Hello,

We sell a clear tube track online and need a small radio-controlled car that drives inside it, sold as an extra car. We expect 100,000 a year. The tube, the 2.4 GHz remote and the charging lead already exist. Children from six up will send the car forwards and backwards through bends, loops and vertical runs, so it spends much of its life on its side or upside down.

The tubes have a bore of 36 to 38 mm, and bends and loops go down to 150 mm radius on the centre line. The car may be up to 90 mm long and weigh up to 30 g. It should do at least 2 m/s on the level, start from rest in a vertical tube, and run 12 minutes on a charge even if most of that is climbing. Steady running should take no more than 2 W. Our lead gives 5 V through a 2.0 x 0.6 mm barrel plug. We want the body orange, with lights that show through it.

Returns cost us more than anything else. The car travels in a thin mailing box, so it must survive a 1 m drop onto a hard floor. A 10 N finger push on any outside part must do no harm. Carpet fluff and hair must not stop the drive, and a car stuck with the throttle held must protect itself. Our repair desk must be able to change the battery with a small screwdriver, but a child must not reach it without a tool. It has to pass EN 71-1 and EN IEC 62115.

To sell at the price we have in mind, the car should cost no more than 6 US dollars ex works, without tube, remote or lead.

Please tell us what you would propose.

Kind regards

## Design

**What the tube asks for**

The tube steers the car, so it needs no steering. What it needs is grip that doesn't depend on gravity. The hardest case is a vertical climb at the 30 g limit: 0.030 x 9.81 = 0.29 N of weight, and I allow 0.05 N for rolling drag, so 0.34 N at the tyre. On a dusty wall I count on a friction of 0.4, so something must press the tyre on with 0.34 / 0.4 = 0.85 N. The bore varies by 2 mm, and the force has to hold across that range.

**Pressing the tyre on**

Fixed soft tyres on both sides would be simplest, but they would have to absorb the whole 2 mm of bore, so a car that grips in 38 mm would drag in 36 mm. A sprung drive wheel would follow the bore, but its gears would have to swing with it, and if the motor swung too, its leads would cross a joint. I fix the 26.2 mm drive wheel in the tail and put a sprung arm on the roof, with a roller almost straight above the tyre.

Over tyre and tip roller the car stands 42.2 mm high with the arm raised and 31.8 mm with it folded. In the 38 mm tube the arm folds about 9 degrees. The spring gives 0.78 N mm a degree and is wound 27 degrees beforehand: 0.78 x 36 = 28 N mm, over a 28 mm lever, is 1.0 N. In the 36 mm tube it is about 1.1 N.

The arm is an acetal channel 5.4 mm wide on a 1.5 mm steel pin. A second roller stands at its heel, for bends that bring the wall down to it. The hinge lies 5.1 mm ahead of that roller, so both rollers sink as the arm folds. The arm folds into a slot in the roof, and its tip lands on a ledge there. The ledge and the hinge, not the spring, take a finger's push.

**Guiding the nose**

A plain bumper ring would slide. The motor has only about 0.04 N to spare in a climb. There the tyre pulls 17 mm off the car's middle, which loads the nose with 0.34 x 17 / 59 = 0.1 N, and at a friction of 0.3 that would take 0.03 N of it. Four 8 mm acetal rollers stand in an X instead, so that one or two of them carry the nose whichever way up it is. The circle round them is 32.6 mm, which leaves 3.4 mm of play in the smallest tube for bends. Two like carrier halves clamp round wings on the shells, and one mould makes both.

**Climbing torque from a small motor**

The climb takes 0.34 N x 13.1 mm = 4.45 mNm at the wheel. The cost aim points to one brushed motor, a 10 x 8 x 12 mm flat can lying across the car. It gives 1 mNm per ampere above 0.07 A idle, and can carry 0.5 A continuously, so 0.43 mNm.

Two gear stages of 4 to 1 would do for ratio. With 9 and 36 teeth at module 0.4, though, the motor's axis comes at most 18 mm from the wheel's. The can's rear side is then 13 mm from the axle, inside the tyre's 13.1 mm radius. Three stages, 22/9, 26/12 and 30/10, give 15.9 to 1 and set the motor 20.9 mm ahead. With 90 per cent a mesh, 0.43 x 15.9 x 0.73 = 5.0 mNm. On this cell the whole circuit comes to 3 ohms, so a stall draws 1.2 A and gives about 13.5 mNm, enough to start in a climb. Just after charging, at 4.2 V, it gives about 15.4 mNm. I size the gears for the motor's own stall of 1.85 mNm, which is 21.4 mNm at the wheel.

**Keeping fluff out of the gears**

Open gears beside a tyre would collect hair. An acetal case and lid shut the greased gears in, and the wheel runs outside them, between the lid and a cover. The case round the wheel gear stands about 2 mm through the belly, still well above the tyre's contact. The two double gears turn on 1 mm dowels held at both ends. Nylon and acetal gears alternate, so that no gear meshes with one of its own material.

**Cell, board and leads**

Twelve minutes of climbing at 0.45 A takes 90 mAh. A 110 mAh lithium-polymer pouch, 27 x 17 x 3.5 mm, lies flat in the belly between wheel and nose, with 0.65 mm free above it for swelling. One AAA cell would weigh over a third of the 30 g and give too little voltage for this motor.

A single board above the cell carries the receiver, motor bridge, charger, lights, switch and charging socket; only the switch and the sockets are drawn so far. The receiver cuts the drive after 0.5 s over 0.8 A, which covers a jammed wheel. It doesn't cover a stuck car whose tyre slips: at a friction of 0.4 that takes 1.0 N x 0.4 x 13.1 mm = 5.2 mNm, or about 0.52 A, and more on a cleaner wall. So the receiver must also cut the drive after 3 s over the motor's 0.5 A, and either cut must last until the throttle is released. Neither addition is in the model yet. A start in a climb is over sooner: 0.4 N of grip against 0.34 N brings 30 g to 2 m/s in about a second. The limit lies only 0.02 A under the slip and 0.05 A over a climb, so it is to be tested with the throttle held and in a long climb at 0.45 A. On a dustier wall the tyre slips below 0.5 A and isn't cut off, which the motor can carry, but whether tyre and tube stand the rubbing is to be tested too. Cell and motor have leads with plugs, so nobody solders by hand, and no lead crosses a joint.

**Shapes for 100,000 a year**

At this volume every plastic piece is injection moulded. The shells are clear orange ABS, 1.2 mm thick, so the lights show; they part on the seam and are drafted 1.5 degrees outside. Rollers, arm and gearbox are acetal for low friction, and the tyre is moulded natural rubber. Pins and axle are cold-heading steel, knurled where they are pressed in. One pin serves all six rollers, and one screw size serves the shells, carrier and arm bracket.

**Building and opening it**

Several groups are built on the bench. For the gearbox, the wheel and the motor with its lid go onto the cover, then the gears, then the case with three screws. The arm, spring and bracket are joined by the hinge pin while the spring is slack, and screwing the bracket to the roof winds it. Each carrier half gets its two rollers.

Tape, cell, board, gearbox and switch slider then go into the lower shell from above. The upper shell closes on them with four screws from below, and the carrier halves are screwed together round the nose. To change the cell, the repair desk takes off the carrier (two screws), then the four shell screws, lifts out the gearbox and the board, pulling a plug for each, and peels the cell off its tape.

**Check against the brief**

*Size and mass.* Length is met at 80 mm of 90. Mass is to be weighed: I estimate 25 g, and a cautious sum of the pieces reaches 28 g. The 36 to 38 mm bore is met by the arm's range, 31.8 to 42.2 mm. For bends I estimate 125 mm radius in the smallest tube; the 150 mm bends and loops are to be tested.

*Running.* Speed is calculated as met: 1,950 rpm on a 13.1 mm radius is 2.7 m/s against 2. A vertical start is met on torque, 13.5 mNm against 4.45, and its grip is to be tested. Run time is to be tested: 110 mAh at 0.47 A, receiver included, is 14 minutes of pure climbing, before the lights and the capacity that a fast discharge costs. Power is met at the cell's nominal voltage as long as the lights stay small: 0.45 A x 3.7 V is 1.7 W, and the receiver adds 0.06 W. Just after charging, at 4.2 V, a climb comes to 1.97 W before the lights, which leaves them about 6 mA together. They must be chosen for that, and the draw is to be measured.

*Charging, colour and remote.* The plug, by a 2.0 x 0.6 mm socket, and the orange body are met. How well the lights show is to be tested, and so is the radio link with your remote.

*Handling.* The 10 N push is to be tested on every outside part. The arm's ledge spans 8.8 mm between its bosses and is 2.6 x 1.2 mm in section; 10 N spread over the arm's width bends it with 15 N mm, roughly 25 MPa, against about 40 for ABS. The 1 m drop, the fluff, the cut-off for a jammed wheel and both standards are to be tested. Protection of a stuck car is to be tested too: by the sums a slipping tyre draws 0.52 A and would be cut off above 0.5 A once that limit is built in, and the motor can carry a slip below that, but tyre and tube have yet to show that they stand it. Battery access by screwdriver only is met by six screws, provided the shells stay shut in the drop.

*Cost.* Not costed: whether it stays within 6 US dollars needs quotes for every piece. The single brushed motor, like carrier halves, shared pins and screws, and plugged leads serve it.

*Weak spots.* Grip is 1.0 N against 0.85 N, and about 0.9 N when the car backs up a vertical tube, where the nose's 0.1 N comes off the tyre. A greasy tube may beat it, so the spring must be wound further. A long climb uses 0.45 A of the motor's 0.5 A, and with about 0.04 N more drag, from fluff for instance, the receiver would cut the drive in mid-climb after 3 s. The gear ratio must go up, for which 2.7 m/s leaves room, and the cut-off limit be worked out anew. The arm's back runs close to the wall in tight loops, and its gap at 150 mm radius has yet to be worked out. Ribs of 1.15 mm behind 1.2 mm walls will leave sink marks in a clear shell, so their roots must come down to about 0.7 mm. There is no brake, and on a flat floor the car stands about 5 degrees nose down and can't steer.

design.py (build123d, millimetres) builds the pieces and their assembly, and ends with product, the parts list, where each made piece names the folder of its shop programs. Its other words: bodies: what moves as one, the first standing still; joins: how the copies of a body hold; joints: a tree, each at 0 in the pose drawn; holds_by: the pair that keeps a setting, or hand, or load; stops: copies that meet at the end of a range; couples: gears, screws, belts and cables; rolls: how it runs on the floor; springs: their two ends; cables: drawn only; order: each copy with the way it comes from, and how far; show: about six seconds of the product at work; along: threaded on before the wire is fixed; yearly: how many are made in a year; spec: the ratings, loads, sizes and flows of such a product; drives: what moves each axis. Part 1 of 2:

FILE: design.py
"""Radio-controlled racer for a tube track: one drive wheel, a sprung arm and four guide rollers in an X.

The car's own frame: X from tail to nose, Y to the left, Z up, origin on the seam at the tail.
"""
import math
from functools import cache

from build123d import *


# Moulding and fits
WALL = 1.2
RIB = 1.15  # at its root
SKIN_DRAFT = 1.5
DRAFT = 0.6
PRESS = 0.01  # a hole is this much under the pin that is pressed into it; the pin's knurl stands higher, and holds it
GRIP = 0.02  # the pinion's bore is this much under the motor's shaft, whose flat drives it
SLIP = 0.05  # a gearbox hole is this much over the peg or shaft that it locates
RUN = 0.15  # a running bore is this much over its pin
END_PLAY = 0.15  # beside a wheel or gear
SEAT_PLAY = 0.1  # round what the shells shut in
LEAD_IN = 0.3

# Shells
LENGTH = 80
HALF_WIDTH = 11.6
ROOF, ROOF_HALF, SHOULDER, EDGE_R = 11, 5.3, 6.3, 2
BELLY, BELLY_R = -9.8, 2.5
FLOOR = BELLY + WALL
CEILING = ROOF - WALL
TAIL_FACET, TAIL_R = 6, 3  # the facets behind the rear corners
STEP_X, STEP, TAIL_FALL = 10, 0.6, 0.1  # the tail cap lies one step under the roof and falls away
TAIL_TOP, TAIL_EDGE_R = [(-2, 4.2), (5, 8.4, 6), (STEP_X, 9.7)], 1
ROOF_RAMP = 3.5
BULKHEAD_X = 68
POD_X, POD_TOP, POD_R = 59.5, 11.8, 4.2
BAND_HALF, NOSE_R, GUSSET = 4.3, 3, 2.5
WING_HALF, WING_TOP, WING_R = 3.1, 6.5, 1.5
WING_FOOT, WING_SEAT_TOP = 7.35, 5.1  # the wings' inner sides seat the carrier
LIP_HIGH, LIP_INSET, LIP_PLAY = 0.6, 0.65, 0.1
SLOT_HALF, WHEEL_SLOT_HALF, ARM_SLOT_X = 3.25, 3.3, (4, 42.2)
LEDGE_X, LEDGE_TOP, LEDGE_HALF = 6.6, 7.85, 5  # the folded arm's tip lands on this ledge
CAP_LINE_WIDE, CAP_LINE_DEEP, CAP_LINE_FOOT = 0.6, 0.35, 1.2  # the tail cap's step runs on down each flank as a groove
GEARBOX_RIBS_X = (14, 23.4)
BOARD_RIBS_X = (42, 55.8)
RIB_REACH = 8.9  # the side ribs stand in from the wall as far as this
SHELL_SCREWS = [(4.9, 6.2), (4.9, -6.2), (64, 7.4), (64, -7.4)]
SCREW_D, SCREW_LENGTH, SCREW_HEAD = 1.7, 6, (3.2, 1.4)
PILOT_D, CLEAR_D, COUNTERBORE_D, SCREW_SEAT = 1.4, 1.9, 3.6, 1
BOSS_D, TUBE_D = 3.4, 5.4

# Roller carrier: two like halves, each a V of two forks
CARRIER_X, CARRIER_HALF = 74.7, 3.4
FORK_ANGLES = (45, 135, 225, 315)
ROLLER_CIRCLE_R, CHEEK_TIP, CHEEK_ROOT = 12.3, 14.5, 6.2
FORK_INNER, FORK_OUTER, CHEEK_R, CHEEK_LAND = 1.45, 2.7, 0.9, 1.4
RING_R, RING_HALF, RING_RIB_Y = 7.2, 3.25, 3.1
ROOT_BOSS, ROOT_BOSS_D, ROOT_HOLE_D, ROOT_BOSS_HIGH = (4, 3.2), 3.4, 1.8, 0.4  # a hollow boss on the ring's face at the root of each fork
GATE_STEP_Z, GATE_STEP = 3.5, 0.4  # the screw boss is set back for the gate's vestige
CARRIER_SCREW, CARRIER_LUG, CARRIER_BOSS_HIGH = (-4.95, 2), 1.2, 5.2
LUG_PLACE = Rot(-FORK_ANGLES[0], 0, 0)  # the screws lie parallel to a roller's pin, so that their cores draw the same way
GUIDE_ROLLER_D, ROLLER_WIDTH, ROLLER_EDGE_R = 8, 2.6, 0.9
ROLLER_HUB_R, ROLLER_DISH = 0.95, 0.4  # the gate lies in a groove round the hub
PIN_D, PIN_LENGTH, PIN_POINT, PIN_HEAD_D, PIN_HEAD_HIGH, PIN_HEAD_R = 1, 5.2, 0.3, 2.2, 0.35, 0.25
WING_SEAT = (FORK_OUTER + SEAT_PLAY) * math.sqrt(2)  # where the plane of a wing's seat meets the seam

# Arm; its outline is given raised, in the car's frame. The hinge lies ahead of the heel roller, so that both rollers sink as the arm folds.
# The car runs bends down to a centre-line radius of 100 in a 38 mm tube, and of 125 in a 36 mm tube.
HINGE = (44, 7.4)
HINGE_PIN_D, HINGE_PIN_LENGTH, HINGE_HEAD = 1.5, 9.5, (2.6, 0.5)
FOLD = 21  # the tip sinks 14 mm, into the roof's slot, and its roller comes to 0.4 from the tyre
ARM_TILT = 25  # the arm lies level in its mould when turned this far
ARM_HALF, ARM_INNER, ARM_BOSS_R, ARM_WAIST, ARM_EDGE_R = 2.7, 1.45, 2.1, 4.5, 0.4
ARM_CURVE = [(35.9, 14.9), (32.4, 17.4), (28.4, 20), (25.3, 21.5), (21.2, 22.9), (15.8, 23.8), (11.4, 24), (9, 23.4), (8.2, 22.3), (9.6, 21.1),
             (13.6, 20.5), (17.9, 19.8), (21.5, 18.8), (25.4, 17.3), (29, 14.8), (31.9, 12.2), (33, 10.4)]
ARM_NECK = [(39.4, 7.4), (41, 5.7)]  # the underside, which folds down over the motor
WEB_UNDER = [(20.8, 20.8), (27.2, 18.3, 9), (34.3, 12.8), (36.8, 10.1), (42.6, 9.6)]
WEB_OVER = [(21.2, 21.9), (27.7, 19.3, 10), (35, 13.7), (37.5, 11.3), (42.6, 11.3)]
ARM_BRIDGE = [(14.8, 22.8), (11.2, 22.8), (9.5, 20), (7, 20), (7, 26), (15.8, 26)]
TIP_ROLLER, TIP_ROLLER_D = (17.6, 22.2), 5.2  # it keeps the arm's back off the tube; its size
HEEL_ROLLER, HEEL_ROLLER_D, HEEL_LUG_R = (38.9, 15), 6, 1.9
HEEL_X = 40.7
BRACKET_X, BRACKET_Z, BRACKET_THICK, BRACKET_INNER, EAR_THICK, EAR_R = (47.4, 54.9), 3.6, 1.4, 2.85, 1.9, 1.9
BRACKET_SCREW_X, KEY_DEEP, PILOT_DEEP = 52, 1.5, 0.4  # the roof's boss pilots the bracket, and a rib through the boss keys it
WIRE_D, COIL_R, COIL_PITCH, COILS, PRELOAD = 0.7, 2.5, 0.74, 3, 27  # 0.78 N mm a degree: 1 N at the tip roller in a 38 mm tube, where a climb needs 0.85
FIXED_LEG_X, ARM_LEG_REACH, LEG_PAD = 49.7, 5.2, (3, 4)

# Drive wheel
AXLE = (15.4, -4.3)
TYRE_R, TYRE_THICK, TYRE_WIDTH, TYRE_EDGE_R = 13.1, 1.7, 4.8, 0.5  # on the hub
STRETCH = 0.3  # the tyre is moulded this much smaller in radius, and is drawn as moulded
FREE_R = TYRE_R - STRETCH
TREADS, TREAD_WIDE, TREAD_DEEP = 48, 0.5, 0.25
HUB_R, HUB_HALF, GROOVE_HALF, HUB_BOSS_D, HUB_BOSS_Y, HUB_RIBS = 11.9, 2.8, 1.8, 3.6, 3, 6  # groove, boss and ribs
HUB_GATE_R, DIMPLE_D, DIMPLE_DEEP, DIMPLE_DRAFT = 2.8, 2, 0.3, 10  # the gate lies in a dimple, behind the gearbox cover
AXLE_D, AXLE_LENGTH, AXLE_Y = 1.5, 15, -5.4

# Gear train, 22/9 x 26/12 x 30/10 = 15.9 : 1, in two planes: pinion and wheel gear mesh in the inner one
MODULE, PRESSURE_ANGLE, SHIFT, THINNING = 0.4, 20, 0.3, 0.04  # each small gear is shifted out, and its mate in
PINION_TEETH, FIRST_TEETH, SECOND_TEETH, WHEEL_TEETH = 9, (22, 12), (26, 10), 30
RATIO = FIRST_TEETH[0] / PINION_TEETH * SECOND_TEETH[0] / FIRST_TEETH[1] * WHEEL_TEETH / SECOND_TEETH[1]
SMALL_ADDENDUM, PINION_WIDTH = 0.45, 1.9
GEAR_WIDTH, PLANE_GAP, GEAR_BOSS_D, GEAR_BOSS_HIGH, TIP_GAP = 1.4, 0.8, 2.4, 0.25, 0.35
GEAR_DISH, GEAR_DISH_D = 0.3, 6.2  # the gate lies in a groove round the boss
GEAR_LONG = 2 * (GEAR_BOSS_HIGH + GEAR_WIDTH) + PLANE_GAP
SECOND_Z, FIRST_Z, MOTOR_Z = -1.6, 0.9, 1.3
SECOND = (AXLE[0] + math.sqrt((MODULE * (WHEEL_TEETH + SECOND_TEETH[1]) / 2) ** 2 - (SECOND_Z - AXLE[1]) ** 2), SECOND_Z)
FIRST = (SECOND[0] + math.sqrt((MODULE * (SECOND_TEETH[0] + FIRST_TEETH[1]) / 2) ** 2 - (FIRST_Z - SECOND_Z) ** 2), FIRST_Z)
MOTOR_AXIS = (FIRST[0] + math.sqrt((MODULE * (FIRST_TEETH[0] + PINION_TEETH) / 2) ** 2 - (MOTOR_Z - FIRST_Z) ** 2), MOTOR_Z)
SHAFT_Y, SHAFT_LENGTH = 1.5, 8  # both gear shafts are held at both ends, and dowel the case to the lid

# Motor, flat can M10 with a 1 mm D-cut shaft, lying across the car; its sizes
MOTOR_LENGTH, MOTOR_D, MOTOR_FLATS = 12, 10, 8
MOTOR_BOSS_D, MOTOR_BOSS_HIGH, MOTOR_SHAFT_D, MOTOR_SHAFT_OUT, SHAFT_FLAT = 4, 0.8, 1, 3, 0.15
TERMINAL_OFF, TERMINAL_LONG = 2.6, 1

# Gearbox: case and lid shut the greased gears in, and the wheel runs outside them, between lid and cover
PLATE, CASE_WALL, COVER_Y, LID_Y = 1, 0.9, -3.2, 3.2  # the faces of cover and lid that look at the wheel
CASE_Y = LID_Y + CASE_WALL
GEAR_Y = CASE_Y + END_PLAY + GEAR_BOSS_HIGH
SHALLOW_Y, DEEP_Y = 6.5, CASE_Y + GEAR_LONG + 2 * END_PLAY  # the case's two floors
PINION_FLOOR_Y = 6.9  # the pinion's pocket is deeper, for the vestige of the gate on its far face
CASE_END_Y = 10.15  # its trunnion, stud and shaft bosses end here
GEARBOX_X, GEARBOX_STEP_X, GEARBOX_BOTTOM = (9.6, 46.9), 32.1, FLOOR + 0.2
BLOCK_TOP, MOTOR_BAY_TOP, MOTOR_BAY_BOTTOM = 5.8, 6.8, -1.6
POST_SCREWS, LID_SCREW, POST_D = [(30.5, -6.7), (43.2, 0)], (11.9, 3.1), 3.1
GEARBOX_PEGS, PEG_D, PEG_POST_D = [(30.5, -4.5), (45.4, 0)], 1.5, 2.4
GEARBOX_SCREW, GEARBOX_PILOT_D, GEARBOX_CLEAR_D, CASE_EAR = (1.4, 6, (2.7, 1.15)), 1.15, 1.6, 1.3  # thread, length and head
TRUNNION_D, TRUNNION_HIGH = 4, 1.4
HOOK_THICK, HOOK_HIGH, HOOK_DRAFT = 1.35, 4.6, 4  # the mould's halves shut on each other along its sides
STUD, STUD_D = (37, 0.9), 2.4  # the gearbox's third seat, between a rib of each shell
SUMP_LONG = 13  # the belly's opening for the case round the wheel gear

# Cell, board, switch and sockets
CELL_SIZE, CELL_X = (27, 17, 3.5), 47.25  # lithium-polymer pouch 351725, with 2 mm for its protection circuit
CELL_BAY, BAY_WALL_HIGH = (27.7, 17.6), 3.5
TAPE_SIZE = (20, 12, 0.2)  # under the cell; 0.65 stays free above it, for 0.2 of tolerance and 10% of swelling
BOARD_X, BOARD_HALF, BOARD_Z, BOARD_THICK = (37.8, 66.2), 9.9, -4.25, 0.8
BOARD_TOP = BOARD_Z + BOARD_THICK
BOARD_NECK_X, BOARD_NECK_HALF, BOARD_TAB = 60.7, 4.1, (24.9, -4.5)
BOARD_PEGS, BOARD_HOLE_D = [(32, -8.1), (63, -2.2)], 1.6
SWITCH_X, SWITCH_Y, SWITCH_SIZE, SWITCH_KNOB, TRAVEL = 48.6, -6.4, (8.6, 4, 3.6), 1.5, 2
SWITCH_ANCHOR = (0.8, 1.2, 0.2)  # a soldered lug at each end of its frame
WINDOW_LONG, WINDOW_Z, WINDOW_BEVEL = 7.1, (-0.5, 2.4), 0.35
KNOB_LONG = WINDOW_LONG - TRAVEL  # the window's ends stop the slider
SLIDER_PLAY, FORK_PLAY = 0.2, 0.4  # the fork stops short of the switch's own ends, and its detent takes the knob home
SLIDER_LONG, SLIDER_Z, SLIDER_Y, SLIDER_THICK, KNOB_Y = 9.4, (-2.8, 3.6), -10.2, 1, -12.1
BACKING_X, BACKING_DEEP = 3.6, 2.6  # two ribs behind the slider take an inward push
KNOB_RIBS, KNOB_RIB_PITCH = 5, 1
SOCKET_X, SOCKET_SIDE, SOCKET_NOSE_D, COLLAR_D, COLLAR_HIGH = 59, 4.6, 3.6, 5.8, 0.5  # takes a 2.0 x 0.6 barrel plug; its sizes
LEAD_D, LEAD_PITCH, LEAD_HIGH, LEAD_BEND = 0.6, 1.2, 0.9, 2
# JST ACH sockets for the cell's and the motor's plug, which go in from above; the leads leave aft
CELL_SOCKET, MOTOR_SOCKET = (27.9, -7.2), (53.5, -1)
LEAD_SOCKET_SIZE, LEAD_PLUG_SIZE, PLUG_GRIP = (4.3, 4.2, 1.4), (3.6, 3, 1.1), 0.03

# On a flat floor the car stands nose down, on its tyre and the two lower guide rollers
ROLLER_DROP = (ROLLER_CIRCLE_R + GUIDE_ROLLER_D / 2 + ROLLER_WIDTH / 2 - 2 * ROLLER_EDGE_R) * math.sqrt(0.5) + ROLLER_EDGE_R
PITCH = math.degrees(math.asin((FREE_R - AXLE[1] - ROLLER_DROP) / (CARRIER_X - AXLE[0])))
HEADING = Rot(0, 0, -90)  # it runs along -Y
POSE = HEADING * Pos(AXLE[0], 0, FREE_R) * Rot(0, PITCH, 0) * Pos(-AXLE[0], 0, -AXLE[1])

ON_BASE = (Align.CENTER, Align.CENTER, Align.MIN)


def lean(run, angle=SKIN_DRAFT):
    """How far a drafted face leans over that run."""
    return abs(run) * math.tan(math.radians(angle))


def turned(point, angle):
    c, s = math.cos(math.radians(angle)), math.sin(math.radians(angle))
    return point[0] * c - point[1] * s, point[0] * s + point[1] * c


def side_view(y=0):
    """The XZ plane at y; it faces -Y."""
    return Plane.XZ.offset(-y)


def outline(plane, corners, inset=0):
    """A face through corners (u, v) or (u, v, radius)."""
    anticlockwise = sum(a[0] * b[1] - a[1] * b[0] for a, b in zip(corners, [*corners[1:], corners[0]])) > 0
    with BuildSketch(plane) as face:
        Polygon(*[corner[:2] for corner in corners[::1 if anticlockwise else -1]], align=None)
        for u, v, radius in (corner for corner in corners if len(corner) == 3):
            fillet(face.vertices().sort_by_distance((u, v, 0))[0], radius)
        if inset:
            offset(amount=-inset, kind=Kind.INTERSECTION)
    return face.sketch


def both_sides(corners):
    """A section's corners on the left, and their mirror images on the right."""
    return [*corners, *[(-corner[0], *corner[1:]) for corner in reversed(corners)]]


def both_flanks(corners):
    """A plan's corners on the left, and their mirror images on the right."""
    return [*corners, *[(corner[0], -corner[1], *corner[2:]) for corner in reversed(corners)]]


def block(xs, ys, zs):
    with BuildPart() as part:
        with Locations((sum(xs) / 2, sum(ys) / 2, sum(zs) / 2)):
            Box(*(abs(b - a) for a, b in (xs, ys, zs)))
    return part.part


def standing(root, tip):
    """The place at the root of a feature, with Z toward its tip, and the feature's height."""
    run = Vector(tip) - Vector(root)
    return Plane(root, x_dir=(0, 1, 0) if run.X else (1, 0, 0), z_dir=run).location, run.length


def post(root, tip, d, draft=DRAFT):
    """A round post or core pin of diameter d at its root."""
    place, high = standing(root, tip)
    with BuildPart() as part:
        with BuildSketch():
            Circle(d / 2)
        extrude(amount=high, taper=draft)
    return place * part.part


def pin_hole(mouth, floor, d, draft=0):
    """A bore with a lead-in at its mouth."""
    place, deep = standing(mouth, floor)
    with BuildPart() as part:
        section = [(0, 0), (d / 2 + 0.6 * LEAD_IN, 0), (d / 2, LEAD_IN), (d / 2 - lean(deep, draft), deep), (0, deep)]
        revolve(outline(Plane.XZ, section), Axis.Z)
    return place * part.part


def blade(root, tip, long, wide, draft=DRAFT):
    """A drafted rib, long by wide at its root."""
    place, high = standing(root, tip)
    with BuildPart() as part:
        with BuildSketch():
            Rectangle(abs(long), abs(wide))
        extrude(amount=high, taper=draft)
    return place * part.part


def rib(xs, ys, root, tip):
    """A rib that stands along Z; xs and ys bound its root."""
    x, y = sum(xs) / 2, sum(ys) / 2
    return blade((x, y, root), (x, y, tip), xs[1] - xs[0], ys[1] - ys[0])


def about(middle, size):
    return middle - size / 2, middle + size / 2


def on_shaft(centre, y):
    return centre[0], y, centre[1]


# ---------------------------------------------------------------- shells


def plan(inset=0):
    """The outline of the seam, with the faceted tail and the round corners of the bumper."""
    return outline(Plane.XY, both_flanks([(0, HALF_WIDTH - TAIL_FACET, TAIL_R), (TAIL_FACET, HALF_WIDTH, TAIL_R), (LENGTH, HALF_WIDTH, NOSE_R)]), inset)


def bulkhead_corner(z):
    return BULKHEAD_X - lean(z), z


@cache
def upper_hull(inset=0):
    """Cabin, tail cap and shoulder pods, or the room inside them."""
    shoulder_y = HALF_WIDTH - lean(SHOULDER)
    slope = (ROOF - SHOULDER) / (shoulder_y - ROOF_HALF)
    keel = (HALF_WIDTH + lean(ROOF), -ROOF)
    with BuildPart() as tail:
        extrude(plan(inset / math.cos(math.radians(SKIN_DRAFT))), amount=ROOF + 1, taper=SKIN_DRAFT)
        gable = both_sides([(LENGTH / 4, -ROOF), (LENGTH / 4, ROOF - STEP - slope * (LENGTH / 4 - ROOF_HALF)), (1, ROOF - STEP + slope * (ROOF_HALF - 1))])
        extrude(outline(Plane.YZ.offset(STEP_X), gable, inset), amount=2 * STEP_X, dir=(1, 0, TAIL_FALL), both=True, mode=Mode.INTERSECT)
        front = STEP_X + 2 * inset
        cap = [(TAIL_TOP[0][0], -ROOF), *TAIL_TOP[:2], (front, TAIL_TOP[2][1] + inset / 2), (front, -ROOF)]
        extrude(outline(side_view(), cap, inset), amount=LENGTH / 4, both=True, mode=Mode.INTERSECT)
        if not inset:
            fillet([edge for edge in tail.edges() if edge.bounding_box().min.Z > 1 and edge.bounding_box().min.X < STEP_X - 1], TAIL_EDGE_R)
    with BuildPart() as pod:
        section = [keel, (HALF_WIDTH - lean(POD_TOP), POD_TOP, POD_R), (ROOF_HALF + 1, POD_TOP, 1.5), (ROOF_HALF - 2.6, CEILING - 0.6), (ROOF_HALF - 2.6, -ROOF)]
        extrude(outline(Plane.YZ, section, inset), amount=LENGTH)
        ends = [(POD_X - lean(ROOF), -ROOF), (POD_X + lean(POD_TOP + 1), POD_TOP + 1), bulkhead_corner(POD_TOP + 1), (BULKHEAD_X + lean(ROOF), -ROOF)]
        extrude(outline(side_view(), ends, inset), amount=LENGTH / 4, both=True, mode=Mode.INTERSECT)
    with BuildPart() as hull:
        extrude(outline(Plane.YZ, both_sides([keel, (shoulder_y, SHOULDER, EDGE_R), (ROOF_HALF, ROOF, EDGE_R)]), inset), amount=LENGTH)
        profile = [(STEP_X, -ROOF), (STEP_X, ROOF - STEP), (STEP_X + 2 * ROOF_RAMP, ROOF + STEP), (STEP_X + 2 * ROOF_RAMP, POD_TOP + 1), bulkhead_corner(POD_TOP + 1), (BULKHEAD_X + lean(ROOF), -ROOF)]
        extrude(outline(side_view(), profile, inset), amount=LENGTH / 4, both=True, mode=Mode.INTERSECT)
        add([tail.part, pod.part, mirror(pod.part, Plane.XZ, mode=Mode.PRIVATE)])
        split(bisect_by=Plane.XY)
    return hull.part


@cache
def lower_hull(inset=0):
    """The belly pan, or the room inside it."""
    with BuildPart() as hull:
        extrude(plan(inset), amount=-BELLY - inset, taper=SKIN_DRAFT)
        fillet(hull.faces().sort_by(Axis.Z)[-1].edges(), BELLY_R - inset)
        mirror(about=Plane.XY, mode=Mode.REPLACE)
        profile = [(-5, 5), (-5, 2 * BELLY), bulkhead_corner(2 * BELLY), (BULKHEAD_X + lean(5), 5)]
        extrude(outline(side_view(), profile, inset), amount=LENGTH / 4, both=True, mode=Mode.INTERSECT)
    return hull.part


@cache
def nose():
    """Half of the bumper band, with the two wings that cover the roller pins' heads; it stands on the seam."""
    inner_y, inner_x = HALF_WIDTH - WALL - lean(BAND_HALF), LENGTH - WALL - lean(BAND_HALF)
    with BuildPart() as wing:
        knee, relief = WING_FOOT + lean(BAND_HALF), WING_SEAT + PIN_HEAD_HIGH * math.sqrt(2)
        section = [(WING_FOOT, 0), (knee, knee - WING_SEAT), (WING_SEAT_TOP + WING_SEAT, WING_SEAT_TOP), (WING_SEAT_TOP + relief, WING_SEAT_TOP),
                   (WING_TOP + relief, WING_TOP), (HALF_WIDTH + 1, WING_TOP), (HALF_WIDTH + 1, 0)]
        extrude(outline(Plane.YZ.offset(CARRIER_X), section), amount=WING_HALF + 1, both=True)
        ear = both_sides([(WING_HALF + lean(WING_TOP), 0), (WING_HALF, WING_TOP, WING_R)])
        extrude(outline(side_view().shift_origin((CARRIER_X, 0, 0)), ear), amount=LENGTH / 4, both=True, mode=Mode.INTERSECT)
    with BuildPart() as opening:
        flare = lean(ROOF, DRAFT)
        extrude(outline(Plane.XY, both_flanks([(POD_X, inner_y + flare), (inner_x + flare, inner_y + flare, NOSE_R - WALL)])), amount=ROOF + 1, taper=DRAFT)
        mirror(about=Plane.XY.offset(ROOF / 2), mode=Mode.REPLACE)
    with BuildPart() as part:
        start = BULKHEAD_X - WALL / 2
        profile = [(start, 0), (start, SHOULDER - 0.6), (BULKHEAD_X, SHOULDER - 0.6), (BULKHEAD_X + GUSSET, BAND_HALF), (LENGTH + 1, BAND_HALF), (LENGTH + 1, 0)]
        extrude(outline(side_view(), profile), amount=LENGTH / 4, both=True)
        add(opening.part, mode=Mode.SUBTRACT)
        add([wing.part, mirror(wing.part, Plane.XZ, mode=Mode.PRIVATE)])
        extrude(plan(), amount=ROOF, taper=SKIN_DRAFT, mode=Mode.INTERSECT)
    return part.part


@cache
def wing_hollows():
    # The wings are cored from the seam
    with BuildPart() as hollows:
        add(rib(about(CARRIER_X, 2 * WING_HALF - 2), (WING_FOOT + 1, HALF_WIDTH - WALL), 0, BAND_HALF))
        split(bisect_by=Plane((0, WING_SEAT + math.sqrt(2), 0), z_dir=(0, 1, -1)))
        mirror(about=Plane.XZ)
    return hollows.part


def seam_ring(outer, inner, high):
    """A ring on the seam between two insets, all the way round."""
    with BuildPart() as ring:
        extrude(plan(outer), amount=high)
        extrude(plan(inner), amount=high, mode=Mode.SUBTRACT)
    return ring.part


def switch_window():
    """With a bevel round its outside."""
    middle, high = sum(WINDOW_Z) / 2, WINDOW_Z[1] - WINDOW_Z[0]
    with BuildPart() as window:
        add(block(about(SWITCH_X, WINDOW_LONG), (-HALF_WIDTH - 1, SLIDER_Y), WINDOW_Z))
        add(blade((SWITCH_X, WINDOW_BEVEL - HALF_WIDTH, middle), (SWITCH_X, -HALF_WIDTH - 1, middle), WINDOW_LONG, high, -45))
    return window.part


def toward_facet(x, y, radius):
    """A rear screw's boss in plan, run out into the facet behind it."""
    side = math.copysign(1, y)
    with BuildSketch() as boss:
        with Locations((x - radius, y + side * radius)):
            SlotCenterToCenter(2 * radius * math.sqrt(2), 2 * radius, rotation=-side * 45)
    return boss.sketch


def screw_wells():
    # The counterbores of the four screws, sunk from the belly
    return [post((x, y, BELLY - 1), (x, y, -SCREW_SEAT), COUNTERBORE_D + 2 * lean(BELLY, DRAFT)) for x, y in SHELL_SCREWS]


@cache
def upper_skin():
    with BuildPart() as skin:
        add([upper_hull(), nose()])
        add(post((SOCKET_X, 0, ROOF - WALL / 2), (SOCKET_X, 0, ROOF + COLLAR_HIGH), COLLAR_D, 10))
        pocket = [(ARM_SLOT_X[0], LEDGE_TOP), (LEDGE_X, LEDGE_TOP), (LEDGE_X + 1, ROOF), (ARM_SLOT_X[0], ROOF)]
        extrude(outline(side_view(), pocket), amount=SLOT_HALF, both=True, mode=Mode.SUBTRACT)
        for side in (1, -1):
            add(rib(about(STEP_X, CAP_LINE_WIDE), (side * (HALF_WIDTH - CAP_LINE_DEEP - lean(SHOULDER)), side * (HALF_WIDTH + 1)), ROOF, CAP_LINE_FOOT), mode=Mode.SUBTRACT)
    return skin.part


@cache
def lower_skin():
    with BuildPart() as skin:
        add([lower_hull(), mirror(nose(), Plane.XY, mode=Mode.PRIVATE)])
        add(screw_wells(), mode=Mode.SUBTRACT)
    return skin.part


@cache
def make_upper_shell():
    top, boss_d = POD_TOP, BOSS_D + 2 * lean(POD_TOP, DRAFT)
    bracket_boss = (BRACKET_SCREW_X, 0, BRACKET_Z + BRACKET_THICK - PILOT_DEEP)
    with BuildPart() as inside:
        for x, y in SHELL_SCREWS:
            if x < STEP_X:
                with BuildSketch(Plane.XY.offset(top)):
                    add(toward_facet(x, y, boss_d / 2))
                extrude(amount=-top, taper=DRAFT)
            else:
                add(post((x, y, top), (x, y, 0), boss_d))
        for side in (1, -1):
            for x in GEARBOX_RIBS_X:  # they hold the gearbox down
                add(rib(about(x, RIB), (side * (SLOT_HALF + 0.1), side * HALF_WIDTH), top, BLOCK_TOP + SEAT_PLAY))
            for x in BOARD_RIBS_X + (GEARBOX_RIBS_X if side < 0 else GEARBOX_RIBS_X[:1]):
                add(rib(about(x, RIB), (side * RIB_REACH, side * HALF_WIDTH), top, LIP_HIGH + 2 * LIP_PLAY))
        add(rib(about(STUD[0], RIB), (RIB_REACH, HALF_WIDTH), top, STUD[1] + STUD_D / 2 + SEAT_PLAY))
        add(rib(about(BOARD_RIBS_X[1], RIB), (-HALF_WIDTH, HALF_WIDTH), top, CEILING - 2 * WALL))
        add(post((BRACKET_SCREW_X, 0, top), bracket_boss, BOSS_D + 2 * lean(top - bracket_boss[2], DRAFT)))
        add(rib(about(BRACKET_SCREW_X, RIB), (-HALF_WIDTH, HALF_WIDTH), top, CEILING - KEY_DEEP))
        pad_x, pad_z = FIXED_LEG_X - LEG_PAD[0], CEILING - lean(LEG_PAD[0], COIL_START - 90)  # the spring's leg lies along this ramp
        extrude(outline(side_view(), [(pad_x, pad_z), (FIXED_LEG_X, CEILING), (FIXED_LEG_X, top), (pad_x, top)]), amount=LEG_PAD[1] / 2, both=True)
        for x in about(SWITCH_X, 2 * BACKING_X):
            back = SLIDER_Y + SLIDER_THICK
            add(rib(about(x, RIB), (back + BACKING_DEEP, -HALF_WIDTH), top, SLIDER_Z[1] + END_PLAY))
            backing = rib(about(x, RIB), (back + BACKING_DEEP, back), top, BOARD_TOP + SWITCH_SIZE[2] + END_PLAY)
            add(split(backing, Plane((x, back, BOARD_TOP + SWITCH_SIZE[2] + 2 * LEAD_IN), z_dir=(0, 1, 1)), mode=Mode.PRIVATE))
        ledge = [(0, LEDGE_TOP - WALL), (LEDGE_X - WALL / 2, LEDGE_TOP - WALL), (LEDGE_X, LEDGE_TOP - WALL / 2), (LEDGE_X, top), (0, top)]
        extrude(outline(side_view(), ledge), amount=LEDGE_HALF, both=True)  # it bridges the two rear bosses
        add(upper_hull(WALL / 2), mode=Mode.INTERSECT)
    with BuildPart() as shell:
        add(upper_skin())
        add([upper_hull(WALL), wing_hollows()], mode=Mode.SUBTRACT)
        add(inside.part)
        add(seam_ring(LIP_INSET - LIP_PLAY, WALL + 0.2, LIP_HIGH + LIP_PLAY) & block((-1, POD_X + 0.2), (-LENGTH, LENGTH), (0, ROOF)), mode=Mode.SUBTRACT)
        for side in (1, -1):
            for x in BOARD_RIBS_X:  # legs that hold the board down
                leg = rib(about(x, RIB), (side * RIB_REACH, side * (HALF_WIDTH - WALL - 0.1)), top, BOARD_TOP + SEAT_PLAY)
                add(split(leg, Plane.XY.offset(SHOULDER - 2), Keep.BOTTOM, mode=Mode.PRIVATE))
        add([block((x, ARM_SLOT_X[1]), (-SLOT_HALF, SLOT_HALF), (z, top)) for x, z in ((ARM_SLOT_X[0], LEDGE_TOP), (LEDGE_X, LEDGE_TOP - WALL))], mode=Mode.SUBTRACT)
        add(switch_window(), mode=Mode.SUBTRACT)
        add(pin_hole((SOCKET_X, 0, CEILING), (SOCKET_X, 0, top), SOCKET_NOSE_D + RUN), mode=Mode.SUBTRACT)  # the roof takes the plug's side load off the socket's joints
        for x, y in SHELL_SCREWS:
            add(pin_hole((x, y, 0), (x, y, SCREW_LENGTH + (0.3 if x < STEP_X else 3)), PILOT_D, DRAFT), mode=Mode.SUBTRACT)
        add(pin_hole(bracket_boss, (BRACKET_SCREW_X, 0, BRACKET_Z + SCREW_LENGTH + 0.55), PILOT_D, DRAFT), mode=Mode.SUBTRACT)
    return shell.part


@cache
def make_lower_shell():
    low = BELLY
    cell_x, cell_side = about(CELL_X, CELL_BAY[0]), CELL_BAY[1] / 2
    with BuildPart() as inside:
        for x, y in SHELL_SCREWS:  # screw tubes, run out into the nearest wall
            radius = TUBE_D / 2 + lean(low, DRAFT)
            with BuildSketch(Plane.XY.offset(low)):
                if x < STEP_X:
                    add(toward_facet(x, y, radius))
                else:
                    with Locations((x + radius, y + math.copysign(radius, y))):
                        RectangleRounded(4 * radius, 4 * radius, radius)
            extrude(amount=-low, taper=DRAFT)
        for ys in ((COVER_Y - PLATE - SEAT_PLAY, COVER_Y - PLATE - SEAT_PLAY - RIB), (DEEP_Y + CASE_WALL + SEAT_PLAY, HALF_WIDTH)):  # seats of the gearbox's trunnions
            add(rib(about(AXLE[0], TRUNNION_D + 4), ys, low, AXLE[1] + TRUNNION_D / 2))
        add(rib(about(STUD[0], RIB), (cell_side, HALF_WIDTH), low, STUD[1] - STUD_D / 2))
        add(rib((cell_x[0] - RIB, cell_x[0]), (BOARD_TAB[1], HALF_WIDTH), low, FLOOR + BAY_WALL_HIGH))  # the cell's bay, open beside the board's peg for the leads
        add(rib((cell_x[1], cell_x[1] + RIB), (-HALF_WIDTH, HALF_WIDTH), low, BOARD_Z))
        for x in BOARD_RIBS_X:  # ledges under the board
            add([rib(about(x, RIB), (side * cell_side, side * HALF_WIDTH), low, BOARD_Z) for side in (1, -1)])
        add([rib(about(x, RIB), (-cell_side, -HALF_WIDTH), low, BOARD_Z) for x in (CELL_SOCKET[0], BOARD_PEGS[0][0])])
        for x, y in BOARD_PEGS:
            add([post((x, y, low), (x, y, BOARD_Z), 2.6), post((x, y, BOARD_Z), (x, y, BOARD_TOP + 0.2), BOARD_HOLE_D - 0.15, 3)])
        add(lower_hull(WALL / 2), mode=Mode.INTERSECT)
        add(block(about(AXLE[0], TRUNNION_D + RUN), (-HALF_WIDTH, CASE_END_Y + SLIP), (AXLE[1], 0)), mode=Mode.SUBTRACT)
        add(post((AXLE[0], -HALF_WIDTH, AXLE[1]), (AXLE[0], CASE_END_Y + SLIP, AXLE[1]), TRUNNION_D + RUN, 0), mode=Mode.SUBTRACT)
        add(screw_wells(), mode=Mode.SUBTRACT)
    with BuildPart() as lip:
        add(seam_ring(LIP_INSET, WALL, LIP_HIGH) & block((-1, POD_X), (-LENGTH, LENGTH), (0, ROOF)))
        add(block(about(SWITCH_X, SLIDER_LONG + TRAVEL + 2 * LEAD_IN), (-HALF_WIDTH, 0), (0, ROOF)), mode=Mode.SUBTRACT)
    with BuildPart() as shell:
        add(lower_skin())
        add([lower_hull(WALL), mirror(wing_hollows(), Plane.XY, mode=Mode.PRIVATE)], mode=Mode.SUBTRACT)
        add([inside.part, lip.part])
        add(block(about(AXLE[0], 2 * TYRE_R - 0.2), (-WHEEL_SLOT_HALF, WHEEL_SLOT_HALF), (BELLY - 1, FLOOR + 2)), mode=Mode.SUBTRACT)
        add(block(about(AXLE[0], SUMP_LONG), (0, SHALLOW_Y + CASE_WALL + 2 * END_PLAY), (BELLY - 1, FLOOR + 2)), mode=Mode.SUBTRACT)
        add(switch_window(), mode=Mode.SUBTRACT)
        for x, y in SHELL_SCREWS:
            add(post((x, y, -SCREW_SEAT), (x, y, 0), CLEAR_D, 0), mode=Mode.SUBTRACT)
    return shell.part


@cache
def make_switch_slider():
    """Its origin is on the seam, at the middle of the plate's outer face."""
    knob_z, proud = (WINDOW_Z[0] + END_PLAY, WINDOW_Z[1] - END_PLAY), KNOB_Y - SLIDER_Y
    fork_top = BOARD_TOP + SWITCH_SIZE[2] / 2 + SWITCH_KNOB / 2 + SLIDER_PLAY
    with BuildPart() as slider:
        extrude(outline(side_view(), both_sides([(SLIDER_LONG / 2, SLIDER_Z[0], 0.8), (SLIDER_LONG / 2, SLIDER_Z[1], 0.8)])), amount=-SLIDER_THICK)
        extrude(outline(side_view(), both_sides([(KNOB_LONG / 2, knob_z[0], 0.3), (KNOB_LONG / 2, knob_z[1], 0.3)])), amount=-proud)
        with Locations((0, proud, sum(knob_z) / 2)):  # grooves between the thumb ribs
            with GridLocations(KNOB_RIB_PITCH, 0, KNOB_RIBS - 1, 1):
                Cylinder(0.22, 4, mode=Mode.SUBTRACT)
        add(block(about(0, SWITCH_KNOB + FORK_PLAY + 1.8), (0, SWITCH_Y - SWITCH_SIZE[1] / 2 - SLIDER_Y - SLIDER_PLAY), (SLIDER_Z[0], fork_top + 0.8)))  # fork for the switch's knob
        add(block(about(0, SWITCH_KNOB + FORK_PLAY), (0, 3), (SLIDER_Z[0], fork_top)), mode=Mode.SUBTRACT)
        add(block(about(0, KNOB_LONG - 2), (proud + WALL, 3), (knob_z[0] + 0.8, knob_z[1] - 0.8)), mode=Mode.SUBTRACT)
    return slider.part


# ---------------------------------------------------------------- carrier and rollers


def fork_place(angle):
    """At a guide roller's centre, Z along its pin toward the head, which faces the car's side."""
    return Rot(angle, 0, 0) * Pos(0, 0, ROLLER_CIRCLE_R) * Rot(90 if math.sin(math.radians(2 * angle)) > 0 else -90, 0, 0)


def carrier_holes():
    # For this half's screw, and for the other half's
    x, y = CARRIER_SCREW
    return [LUG_PLACE * post((x, y, 0), (x, y, CARRIER_LUG + 0.2), CLEAR_D, 0), LUG_PLACE * pin_hole((x, -y, 0), (x, -y, CARRIER_BOSS_HIGH + 0.1), PILOT_D, DRAFT)]


@cache
def carrier_pockets():
    """The ring is hollow from the front: a pocket on each side of its upright rib, and a hole in each boss."""
    floor = WALL - RING_HALF
    with BuildPart() as pockets:
        add(post((CARRIER_HALF, 0, 0), (floor, 0, 0), 2 * (RING_R - WALL), 1))
        add(blade((CARRIER_HALF, 0, 0), (floor, 0, 0), 2 * RING_RIB_Y - RIB, 4 * RING_R, 1), mode=Mode.INTERSECT)
        add([blade((floor, 0, 0), (2 * CARRIER_HALF, 0, 0), *size, 1) for size in ((RIB, 2 * RING_R), (2 * RING_R, 2 * RIB))], mode=Mode.SUBTRACT)
        split(bisect_by=Plane.XY)
        add([post((RING_HALF + ROOT_BOSS_HIGH, y, ROOT_BOSS[1]), (floor, y, ROOT_BOSS[1]), ROOT_HOLE_D, 1) for y in (ROOT_BOSS[0], -ROOT_BOSS[0])])
    return pockets.part


@cache
def make_carrier_half():
    """The upper V; its origin is the middle of the X. The halves come from above and below, and are screwed together round the wings."""
    crown, tip_z = lean(CARRIER_HALF, 1), CHEEK_TIP - CARRIER_HALF
    edge = [(CHEEK_LAND, FORK_INNER), (CARRIER_HALF, FORK_INNER + crown), (CARRIER_HALF, FORK_OUTER - crown, CHEEK_R), (CHEEK_LAND, FORK_OUTER)]
    with BuildPart() as cheek:
        revolve(outline(Plane.XY.offset(tip_z), [(0, FORK_INNER), *edge, (0, FORK_OUTER)]), Axis((0, 0, tip_z), (0, -1, 0)), 180)
        extrude(outline(Plane.XY.offset(tip_z), both_sides(edge)), amount=CHEEK_ROOT - tip_z)
    screw_x, screw_y = CARRIER_SCREW
    back, front = BULKHEAD_X + SEAT_PLAY - CARRIER_X, LENGTH - WALL - lean(BAND_HALF) - SEAT_PLAY - CARRIER_X
    with BuildPart() as lug:  # for the screws, and the stop against the bulkhead
        add(blade((-RING_HALF, 0, 0), (back, 0, 0), 2 * screw_y + BOSS_D + 0.4, 2 * (CARRIER_LUG + lean(screw_x + RING_HALF, DRAFT))))
        add(blade((-RING_HALF, -screw_y, 0), (back, -screw_y, 0), BOSS_D + 0.1, 2 * CARRIER_BOSS_HIGH))
        add(block((back, back + GATE_STEP), about(-screw_y, 2 * BOSS_D), (GATE_STEP_Z, RING_R)), mode=Mode.SUBTRACT)
        split(bisect_by=Plane.XY)
    with BuildPart() as carrier:
        ring = [(RING_HALF, 0), (RING_HALF, RING_R - crown, 0.5), (0, RING_R), (-RING_HALF, RING_R - crown, 0.5), (-RING_HALF, 0)]
        revolve(outline(Plane.XY, ring), Axis.X)
        with Locations(*[Rot(angle, 0, 0) for angle in FORK_ANGLES[::3]]):
            add([cheek.part, mirror(cheek.part, Plane.XZ, mode=Mode.PRIVATE)])
        add([post((0, y, ROOT_BOSS[1]), (RING_HALF + ROOT_BOSS_HIGH, y, ROOT_BOSS[1]), ROOT_BOSS_D) for y in (ROOT_BOSS[0], -ROOT_BOSS[0])])
        add(carrier_pockets(), mode=Mode.SUBTRACT)
        add(blade((RING_HALF, 0, 0), (front, 0, 0), BOSS_D, 2 * RIB - 0.3))  # stop against the bumper
        split(bisect_by=Plane.XY)
        add(LUG_PLACE * lug.part)
        add(block((-RING_HALF - SEAT_PLAY, 0), (0, RING_R), (-RING_R, 0)), mode=Mode.SUBTRACT)  # the lug passes behind the other half's ring
        add(carrier_holes(), mode=Mode.SUBTRACT)
        with Locations(*[fork_place(angle) for angle in FORK_ANGLES[::3]]):
            add(pin_hole((0, 0, FORK_OUTER), (0, 0, -FORK_OUTER - 0.5), PIN_D - PRESS), mode=Mode.SUBTRACT)
    return carrier.part


def roller(d):
    """A crowned roller about Z; the lead-ins of its bore hold the grease."""
    bore, half = (PIN_D + RUN) / 2, ROLLER_WIDTH / 2
    with BuildPart() as part:
        rim = d / 2 - ROLLER_EDGE_R
        side = [(rim + 0.05, half), (rim, half - ROLLER_DISH), (ROLLER_HUB_R + 0.05, half - ROLLER_DISH), (ROLLER_HUB_R, half), (bore + 0.6 * LEAD_IN, half), (bore, half - LEAD_IN)]
        section = both_flanks([(d / 2, half, ROLLER_EDGE_R - 0.1), *side])
        revolve(outline(Plane.XZ, section), Axis.Z)
    return part.part


def make_guide_roller():
    return roller(GUIDE_ROLLER_D)


def make_heel_roller():
    return roller(HEEL_ROLLER_D)


def make_tip_roller():
    return roller(TIP_ROLLER_D)


def headed(d, length, head_d, head_high):
    """A headed pin; the shank points to -Z."""
    r = d / 2
    with BuildPart() as pin:
        section = [(0, -length), (r - PIN_POINT / 2, -length), (r, PIN_POINT - length), (r, 0), (head_d / 2, 0), (head_d / 2, head_high, PIN_HEAD_R), (0, head_high)]
        revolve(outline(Plane.XZ, section), Axis.Z)
    return pin.part


def make_headed_pin():
    """Knurled under the head, and plain where the roller runs."""
    return headed(PIN_D, PIN_LENGTH, PIN_HEAD_D, PIN_HEAD_HIGH)


def make_hinge_pin():
    # Knurled under the head, which is its stop
    return headed(HINGE_PIN_D, HINGE_PIN_LENGTH, *HINGE_HEAD)


# ---------------------------------------------------------------- arm

ARM_PLACE = Pos(HINGE[0], 0, HINGE[1]) * Rot(0, ARM_TILT, 0)
ARM_PLANE = Plane(ARM_PLACE.inverse() * Plane.XZ.location)  # the car's side view, in the arm's own frame


def from_hinge(x, z, angle=0):
    dx, dz = turned((x, z), angle)
    return HINGE[0] + dx, HINGE[1] + dz


def arm_channel():
    """The room between the arm's cheeks; it widens upward and downward from its waist."""
    reach = LENGTH / 4
    flare = ARM_INNER + lean(reach, DRAFT)
    with BuildPart() as channel:
        extrude(outline(Plane.YZ, both_sides([(flare, ARM_WAIST - reach), (ARM_INNER, ARM_WAIST), (flare, ARM_WAIST + reach)])), amount=LENGTH / 2, both=True)
    return channel.part


@cache
def make_arm():
    """Its origin is on the hinge. Raised, its neck meets the front end of the roof's slot; folded, its tip lands on the shell's ledge."""
    lug = [Vector(HEEL_ROLLER) + Vector(turned((HEEL_LUG_R, 0), angle)) for angle in (-5, 65, 135)]
    eye = [from_hinge(0, -ARM_BOSS_R, angle) for angle in (0, 90, 180)]
    with BuildSketch(ARM_PLANE) as side:
        with BuildLine():
            Spline(*ARM_CURVE)
            Polyline(ARM_CURVE[-1], *ARM_NECK, eye[0])
            ThreePointArc(*eye)
            Polyline(eye[-1], (ARM_SLOT_X[1], eye[-1][1]), (ARM_SLOT_X[1], ROOF), (HEEL_X, ROOF), lug[0])
            ThreePointArc(*lug)
            Line(lug[-1], ARM_CURVE[0])
        make_face()
        for corner, radius in ((ARM_NECK[0], 2), (ARM_NECK[1], 2), ((HEEL_X, ROOF), 0.6)):
            fillet(side.vertices().sort_by_distance((*corner, 0))[0], radius)
    with BuildPart() as channel:
        add(arm_channel())
        for corners in (WEB_UNDER + WEB_OVER[::-1], ARM_BRIDGE):
            extrude(outline(ARM_PLANE, corners), amount=ARM_HALF, both=True, mode=Mode.SUBTRACT)
    with BuildPart() as arm:
        extrude(side.sketch, amount=ARM_HALF, both=True)
        fillet([edge for face in arm.faces().filter_by(Axis.Y) for edge in face.edges()], ARM_EDGE_R)
        add(channel.part, mode=Mode.SUBTRACT)
        with Locations(ARM_PLACE.inverse()):
            for centre, d in ((HINGE, HINGE_PIN_D + RUN), (TIP_ROLLER, PIN_D - PRESS), (HEEL_ROLLER, PIN_D - PRESS)):
                add([pin_hole(on_shaft(centre, y), on_shaft(centre, 0), d) for y in (ARM_HALF, -ARM_HALF)], mode=Mode.SUBTRACT)
    return arm.part


def bracket_channel():
    """The room between the bracket's ears."""
    flare = BRACKET_INNER + lean(2 * ROOF, DRAFT)
    with BuildPart() as channel:
        extrude(outline(Plane.YZ, both_sides([(BRACKET_INNER, BRACKET_Z + BRACKET_THICK), (flare, BRACKET_Z + BRACKET_THICK + 2 * ROOF)])), amount=LENGTH)
    return channel.part


@cache
def make_arm_bracket():
    # A channel, built in the car's frame and screwed up against the roof. It is open above, so the spring lies slack while the hinge pin goes in
    outer, floor, under = BRACKET_INNER + EAR_THICK, BRACKET_Z + BRACKET_THICK, lean(HINGE[1] - BRACKET_Z, DRAFT)
    with BuildPart() as bracket:
        with BuildSketch(side_view()):
            Polygon(from_hinge(0, -EAR_R), (BRACKET_X[0], BRACKET_Z), (BRACKET_X[1] - under, BRACKET_Z), (BRACKET_X[1], HINGE[1]), (BRACKET_X[1], CEILING),
                    (BRACKET_X[0], CEILING), from_hinge(0, EAR_R), align=None)
            with Locations(HINGE):
                Circle(EAR_R)
        extrude(amount=outer, both=True)
        extrude(outline(Plane.YZ, both_sides([(outer - under, BRACKET_Z), (outer, HINGE[1]), (outer, CEILING)])), amount=LENGTH, mode=Mode.INTERSECT)
        add([bracket_channel(), block((0, BRACKET_X[0]), (-BRACKET_INNER, BRACKET_INNER), (0, floor))], mode=Mode.SUBTRACT)
        add(block(about(BRACKET_SCREW_X, RIB + RUN), (-outer, outer), (CEILING - KEY_DEEP - END_PLAY, CEILING)), mode=Mode.SUBTRACT)
        add(pin_hole((BRACKET_SCREW_X, 0, floor), (BRACKET_SCREW_X, 0, floor - PILOT_DEEP), BOSS_D + RUN), mode=Mode.SUBTRACT)
        add(post((BRACKET_SCREW_X, 0, floor), (BRACKET_SCREW_X, 0, BRACKET_Z), CLEAR_D, 0), mode=Mode.SUBTRACT)
        add([pin_hole(on_shaft(HINGE, y), on_shaft(HINGE, 0), HINGE_PIN_D - PRESS) for y in (outer, -outer)], mode=Mode.SUBTRACT)
    return bracket.part


# The legs push the coil down, so that it hangs on the hinge pin; the arm's cheeks keep it in line
COIL = from_hinge(0, (HINGE_PIN_D + WIRE_D) / 2 - COIL_R)


def coil_tangent(point, hand):
    """The angle about the coil at which a straight leg through that point meets it."""
    dx, dz = point[0] - COIL[0], point[1] - COIL[1]
    return math.degrees(math.atan2(dz, dx) + hand * math.acos(COIL_R / math.hypot(dx, dz)))


# The fixed leg bears on a ramp under the roof, which winds the spring as the bracket is screwed home; the other bears under the arm's web
WEB_WAY = (Vector(WEB_UNDER[-2]) - Vector(WEB_UNDER[-1])).normalized()
ARM_LEG_TIP = Vector(WEB_UNDER[-1]) + WEB_WAY * ARM_LEG_REACH + Vector(-WEB_WAY.Y, WEB_WAY.X) * (WIRE_D / 2)
FIXED_LEG_TIP = Vector(FIXED_LEG_X, CEILING - WIRE_D / 2)
COIL_START = coil_tangent((FIXED_LEG_TIP.X, FIXED_LEG_TIP.Y), 1)
COIL_END = coil_tangent((ARM_LEG_TIP.X, ARM_LEG_TIP.Y), -1)
COIL_ANGLE = 360 * COILS + COIL_END - COIL_START
COIL_LONG = COIL_PITCH * COIL_ANGLE / 360
FIXED_LEG, ARM_LEG = (math.sqrt((tip - Vector(COIL)).length ** 2 - COIL_R ** 2) for tip in (FIXED_LEG_TIP, ARM_LEG_TIP))
SPRING_PLACE = Pos(COIL[0], COIL_LONG / 2, COIL[1]) * Rot(90, 0, 0) * Rot(0, 0, COIL_START)
SPRING_TIPS = [(COIL_R, -FIXED_LEG, 0), (*turned((COIL_R, ARM_LEG), COIL_ANGLE), COIL_LONG)]


def make_arm_spring():
    # Torsion spring about Z, as fitted; free, its legs stand PRELOAD degrees closer together
    with BuildPart() as spring:
        with BuildLine():
            coil = Helix(COIL_PITCH, COIL_LONG, COIL_R)
        with BuildSketch(Plane(coil @ 0, z_dir=coil % 0)):
            Circle(WIRE_D / 2)
        sweep(path=coil, is_frenet=True)
        for end, tip in zip((coil @ 0, coil @ 1), SPRING_TIPS):
            way = (Vector(tip) - end).normalized()
            with BuildSketch(Plane(end - way * 0.1, z_dir=way)):
                Circle(WIRE_D / 2 - 0.01)
            extrude(amount=(Vector(tip) - end).length + 0.1)
    return spring.part


# ---------------------------------------------------------------- wheel and gears; each is built about Z, which lies along the car's Y


def tip_radius(teeth, shift):
    """A small gear's teeth are cut back, to keep a land."""
    return MODULE * teeth / 2 + min(MODULE * (1 + shift), SMALL_ADDENDUM)

def teeth_outline(plane, teeth, shift):
    """An involute spur gear with a tooth on +X."""
    alpha, pitch_r = math.radians(PRESSURE_ANGLE), MODULE * teeth / 2
    base, root, tip = pitch_r * math.cos(alpha), pitch_r - MODULE * (1.25 - shift), tip_radius(teeth, shift)
    thick = MODULE * (math.pi / 2 + 2 * shift * math.tan(alpha)) - THINNING

    def flank(r, side, tooth):
        roll = math.acos(min(1, base / r))
        half = thick / (2 * pitch_r) + math.tan(alpha) - alpha - math.tan(roll) + roll
        return turned((r, 0), 360 * tooth / teeth + side * math.degrees(half))

    start = max(base, root)
    radii = (start, (start + tip) / 2, tip)
    with BuildSketch(plane) as gear:
        with BuildLine():
            for k in range(teeth):
                ThreePointArc(*[flank(r, -1, k) for r in radii])
                Line(flank(tip, -1, k), flank(tip, 1, k))
                ThreePointArc(*[flank(r, 1, k) for r in reversed(radii)])
                gap = [flank(root, 1, k), flank(root, -1, k + 1)]
                Polyline(*([flank(start, 1, k), *gap, flank(start, -1, k + 1)] if root < base else gap))
        make_face()
    return gear.sketch


@cache
def make_wheel_hub():
    seat, rim = TYRE_R - TYRE_THICK, TYRE_R - TYRE_THICK - WALL
    web, boss = -HUB_HALF + WALL, HUB_BOSS_D / 2
    with BuildPart() as hub:
        section = [(0, -HUB_HALF), (HUB_R, -HUB_HALF, 0.3), (HUB_R, -GROOVE_HALF), (seat, -GROOVE_HALF), (seat, GROOVE_HALF), (HUB_R, GROOVE_HALF), (HUB_R, HUB_HALF),
                   (rim + lean(2 * HUB_HALF), HUB_HALF), (rim, web, 0.5), (boss + lean(2 * HUB_HALF), web, 0.5), (boss, HUB_BOSS_Y), (0, HUB_BOSS_Y)]
        revolve(outline(Plane.XZ, section), Axis.Z)
        with PolarLocations(0, HUB_RIBS):
            add(rib((boss - 0.5, rim + 0.5), about(0, RIB), web - 0.2, 0))
        add(pin_hole((0, 0, HUB_BOSS_Y), (0, 0, -HUB_HALF), AXLE_D - PRESS), mode=Mode.SUBTRACT)
        add(post((HUB_GATE_R, 0, -HUB_HALF), (HUB_GATE_R, 0, DIMPLE_DEEP - HUB_HALF), DIMPLE_D, DIMPLE_DRAFT), mode=Mode.SUBTRACT)
    return hub.part


@cache
def make_tyre():
    """Stretched 2.7% into the hub's groove, it grips with about 19 mNm, half as much again as the drive's peak."""
    bead, shoulder, half = FREE_R - TYRE_THICK, HUB_R - STRETCH, TYRE_WIDTH / 2
    with BuildPart() as tyre:
        revolve(outline(Plane.XZ, both_flanks([(bead, GROOVE_HALF), (shoulder, GROOVE_HALF), (shoulder, half), (FREE_R, half, TYRE_EDGE_R)])), Axis.Z)
        with PolarLocations(FREE_R, TREADS):
            Box(2 * TREAD_DEEP, TREAD_WIDE, 2 * TYRE_WIDTH, mode=Mode.SUBTRACT)
    return tyre.part


def dowel(d, length):
    with BuildPart() as pin:
        Cylinder(d / 2, length, align=ON_BASE)
        chamfer(pin.edges().filter_by(GeomType.CIRCLE), d / 10)
    return pin.part


def make_axle():
    """Knurled under the hub and the wheel gear."""
    return dowel(AXLE_D, AXLE_LENGTH)


@cache
def make_wheel_gear():
    """Its hub reaches through the lid and butts on the wheel's."""
    long = SHALLOW_Y - END_PLAY - HUB_BOSS_Y
    with BuildPart() as gear:
        extrude(teeth_outline(Plane.XY.offset(GEAR_Y - HUB_BOSS_Y), WHEEL_TEETH, -SHIFT), amount=GEAR_WIDTH)
        Cylinder(HUB_BOSS_D / 2, long, align=ON_BASE)
        add(pin_hole((0, 0, 0), (0, 0, long), AXLE_D - PRESS), mode=Mode.SUBTRACT)
    return gear.part


def double_gear(large, small):
    """A wheel with its pinion on top; the bore runs through both, so each mesh bears within it."""
    with BuildPart() as gear:
        Cylinder(GEAR_BOSS_D / 2, GEAR_LONG, align=ON_BASE)
        extrude(teeth_outline(Plane.XY.offset(GEAR_BOSS_HIGH), large, -SHIFT), amount=GEAR_WIDTH)
        extrude(teeth_outline(Plane.XY.offset(GEAR_BOSS_HIGH + GEAR_WIDTH), small, SHIFT), amount=PLANE_GAP + GEAR_WIDTH)
        with BuildSketch(Plane.XY.offset(GEAR_BOSS_HIGH)):
            Circle(GEAR_DISH_D / 2)
            Circle(GEAR_BOSS_D / 2, mode=Mode.SUBTRACT)
        extrude(amount=GEAR_DISH, mode=Mode.SUBTRACT)
        add([pin_hole((0, 0, end), (0, 0, GEAR_LONG / 2), PIN_D + RUN) for end in (0, GEAR_LONG)], mode=Mode.SUBTRACT)
    return gear.part


@cache
def make_first_gear():
    return double_gear(*FIRST_TEETH)


@cache
def make_second_gear():
    return double_gear(*SECOND_TEETH)


def shaft_flat(long):
    """What the flat takes off the end of the motor's shaft."""
    return block((MOTOR_SHAFT_D / 2 - SHAFT_FLAT, MOTOR_SHAFT_D), about(0, MOTOR_SHAFT_D), (0, long))


@cache
def make_pinion():
    with BuildPart() as gear:
        extrude(teeth_outline(Plane.XY, PINION_TEETH, SHIFT), amount=PINION_WIDTH)
        add(pin_hole((0, 0, PINION_WIDTH), (0, 0, 0), MOTOR_SHAFT_D - GRIP), mode=Mode.SUBTRACT)
        add(shaft_flat(PINION_WIDTH - LEAD_IN))
    return gear.part


def bearing(a, b):
    """The direction from shaft a to shaft b, as an angle about the gears' Z."""
    return -math.degrees(math.atan2(b[1] - a[1], b[0] - a[0]))


def meshed(turn, teeth, toward, mate_teeth, mate_toward):
    """The angle at which a gear meshes with one that stands at turn."""
    return mate_toward + ((toward - turn) * teeth / 360 % 1 + 0.5) * 360 / mate_teeth


SECOND_TURN = meshed(0, WHEEL_TEETH, bearing(AXLE, SECOND), SECOND_TEETH[1], bearing(SECOND, AXLE))
FIRST_TURN = meshed(SECOND_TURN, SECOND_TEETH[0], bearing(SECOND, FIRST), FIRST_TEETH[1], bearing(FIRST, SECOND))
PINION_TURN = meshed(FIRST_TURN, FIRST_TEETH[0], bearing(FIRST, MOTOR_AXIS), PINION_TEETH, bearing(MOTOR_AXIS, FIRST))


# ---------------------------------------------------------------- gearbox, built in the car's frame

# The case's pockets: centre, radius and floor
POCKETS = [(centre, tip_radius(teeth, shift) + TIP_GAP, floor) for centre, teeth, shift, floor in (
    (AXLE, WHEEL_TEETH, -SHIFT, SHALLOW_Y), (SECOND, SECOND_TEETH[0], -SHIFT, DEEP_Y), (FIRST, FIRST_TEETH[0], -SHIFT, SHALLOW_Y),
    (FIRST, FIRST_TEETH[1], SHIFT, DEEP_Y), (MOTOR_AXIS, PINION_TEETH, SHIFT, PINION_FLOOR_Y))]
MOTOR_SEAT = Pos(*on_shaft(MOTOR_AXIS, LID_Y)) * Rot(0, 0, -90)
SCREW_SEATS = [*[(centre, CASE_Y + CASE_EAR) for centre in POST_SCREWS], (LID_SCREW, SHALLOW_Y + CASE_WALL)]


def motor_can(play=0, draft=0):
    """The can, with its front face at the origin; the shaft points to -X. With draft it widens toward the front."""
    with BuildPart() as can:
        with BuildSketch(Plane.YZ):
            Circle(MOTOR_D / 2 + play + lean(MOTOR_LENGTH, draft))
            Rectangle(2 * MOTOR_D, MOTOR_FLATS + 2 * (play + lean(MOTOR_LENGTH, draft)), mode=Mode.INTERSECT)
        extrude(amount=MOTOR_LENGTH + play, taper=draft)
    return can.part
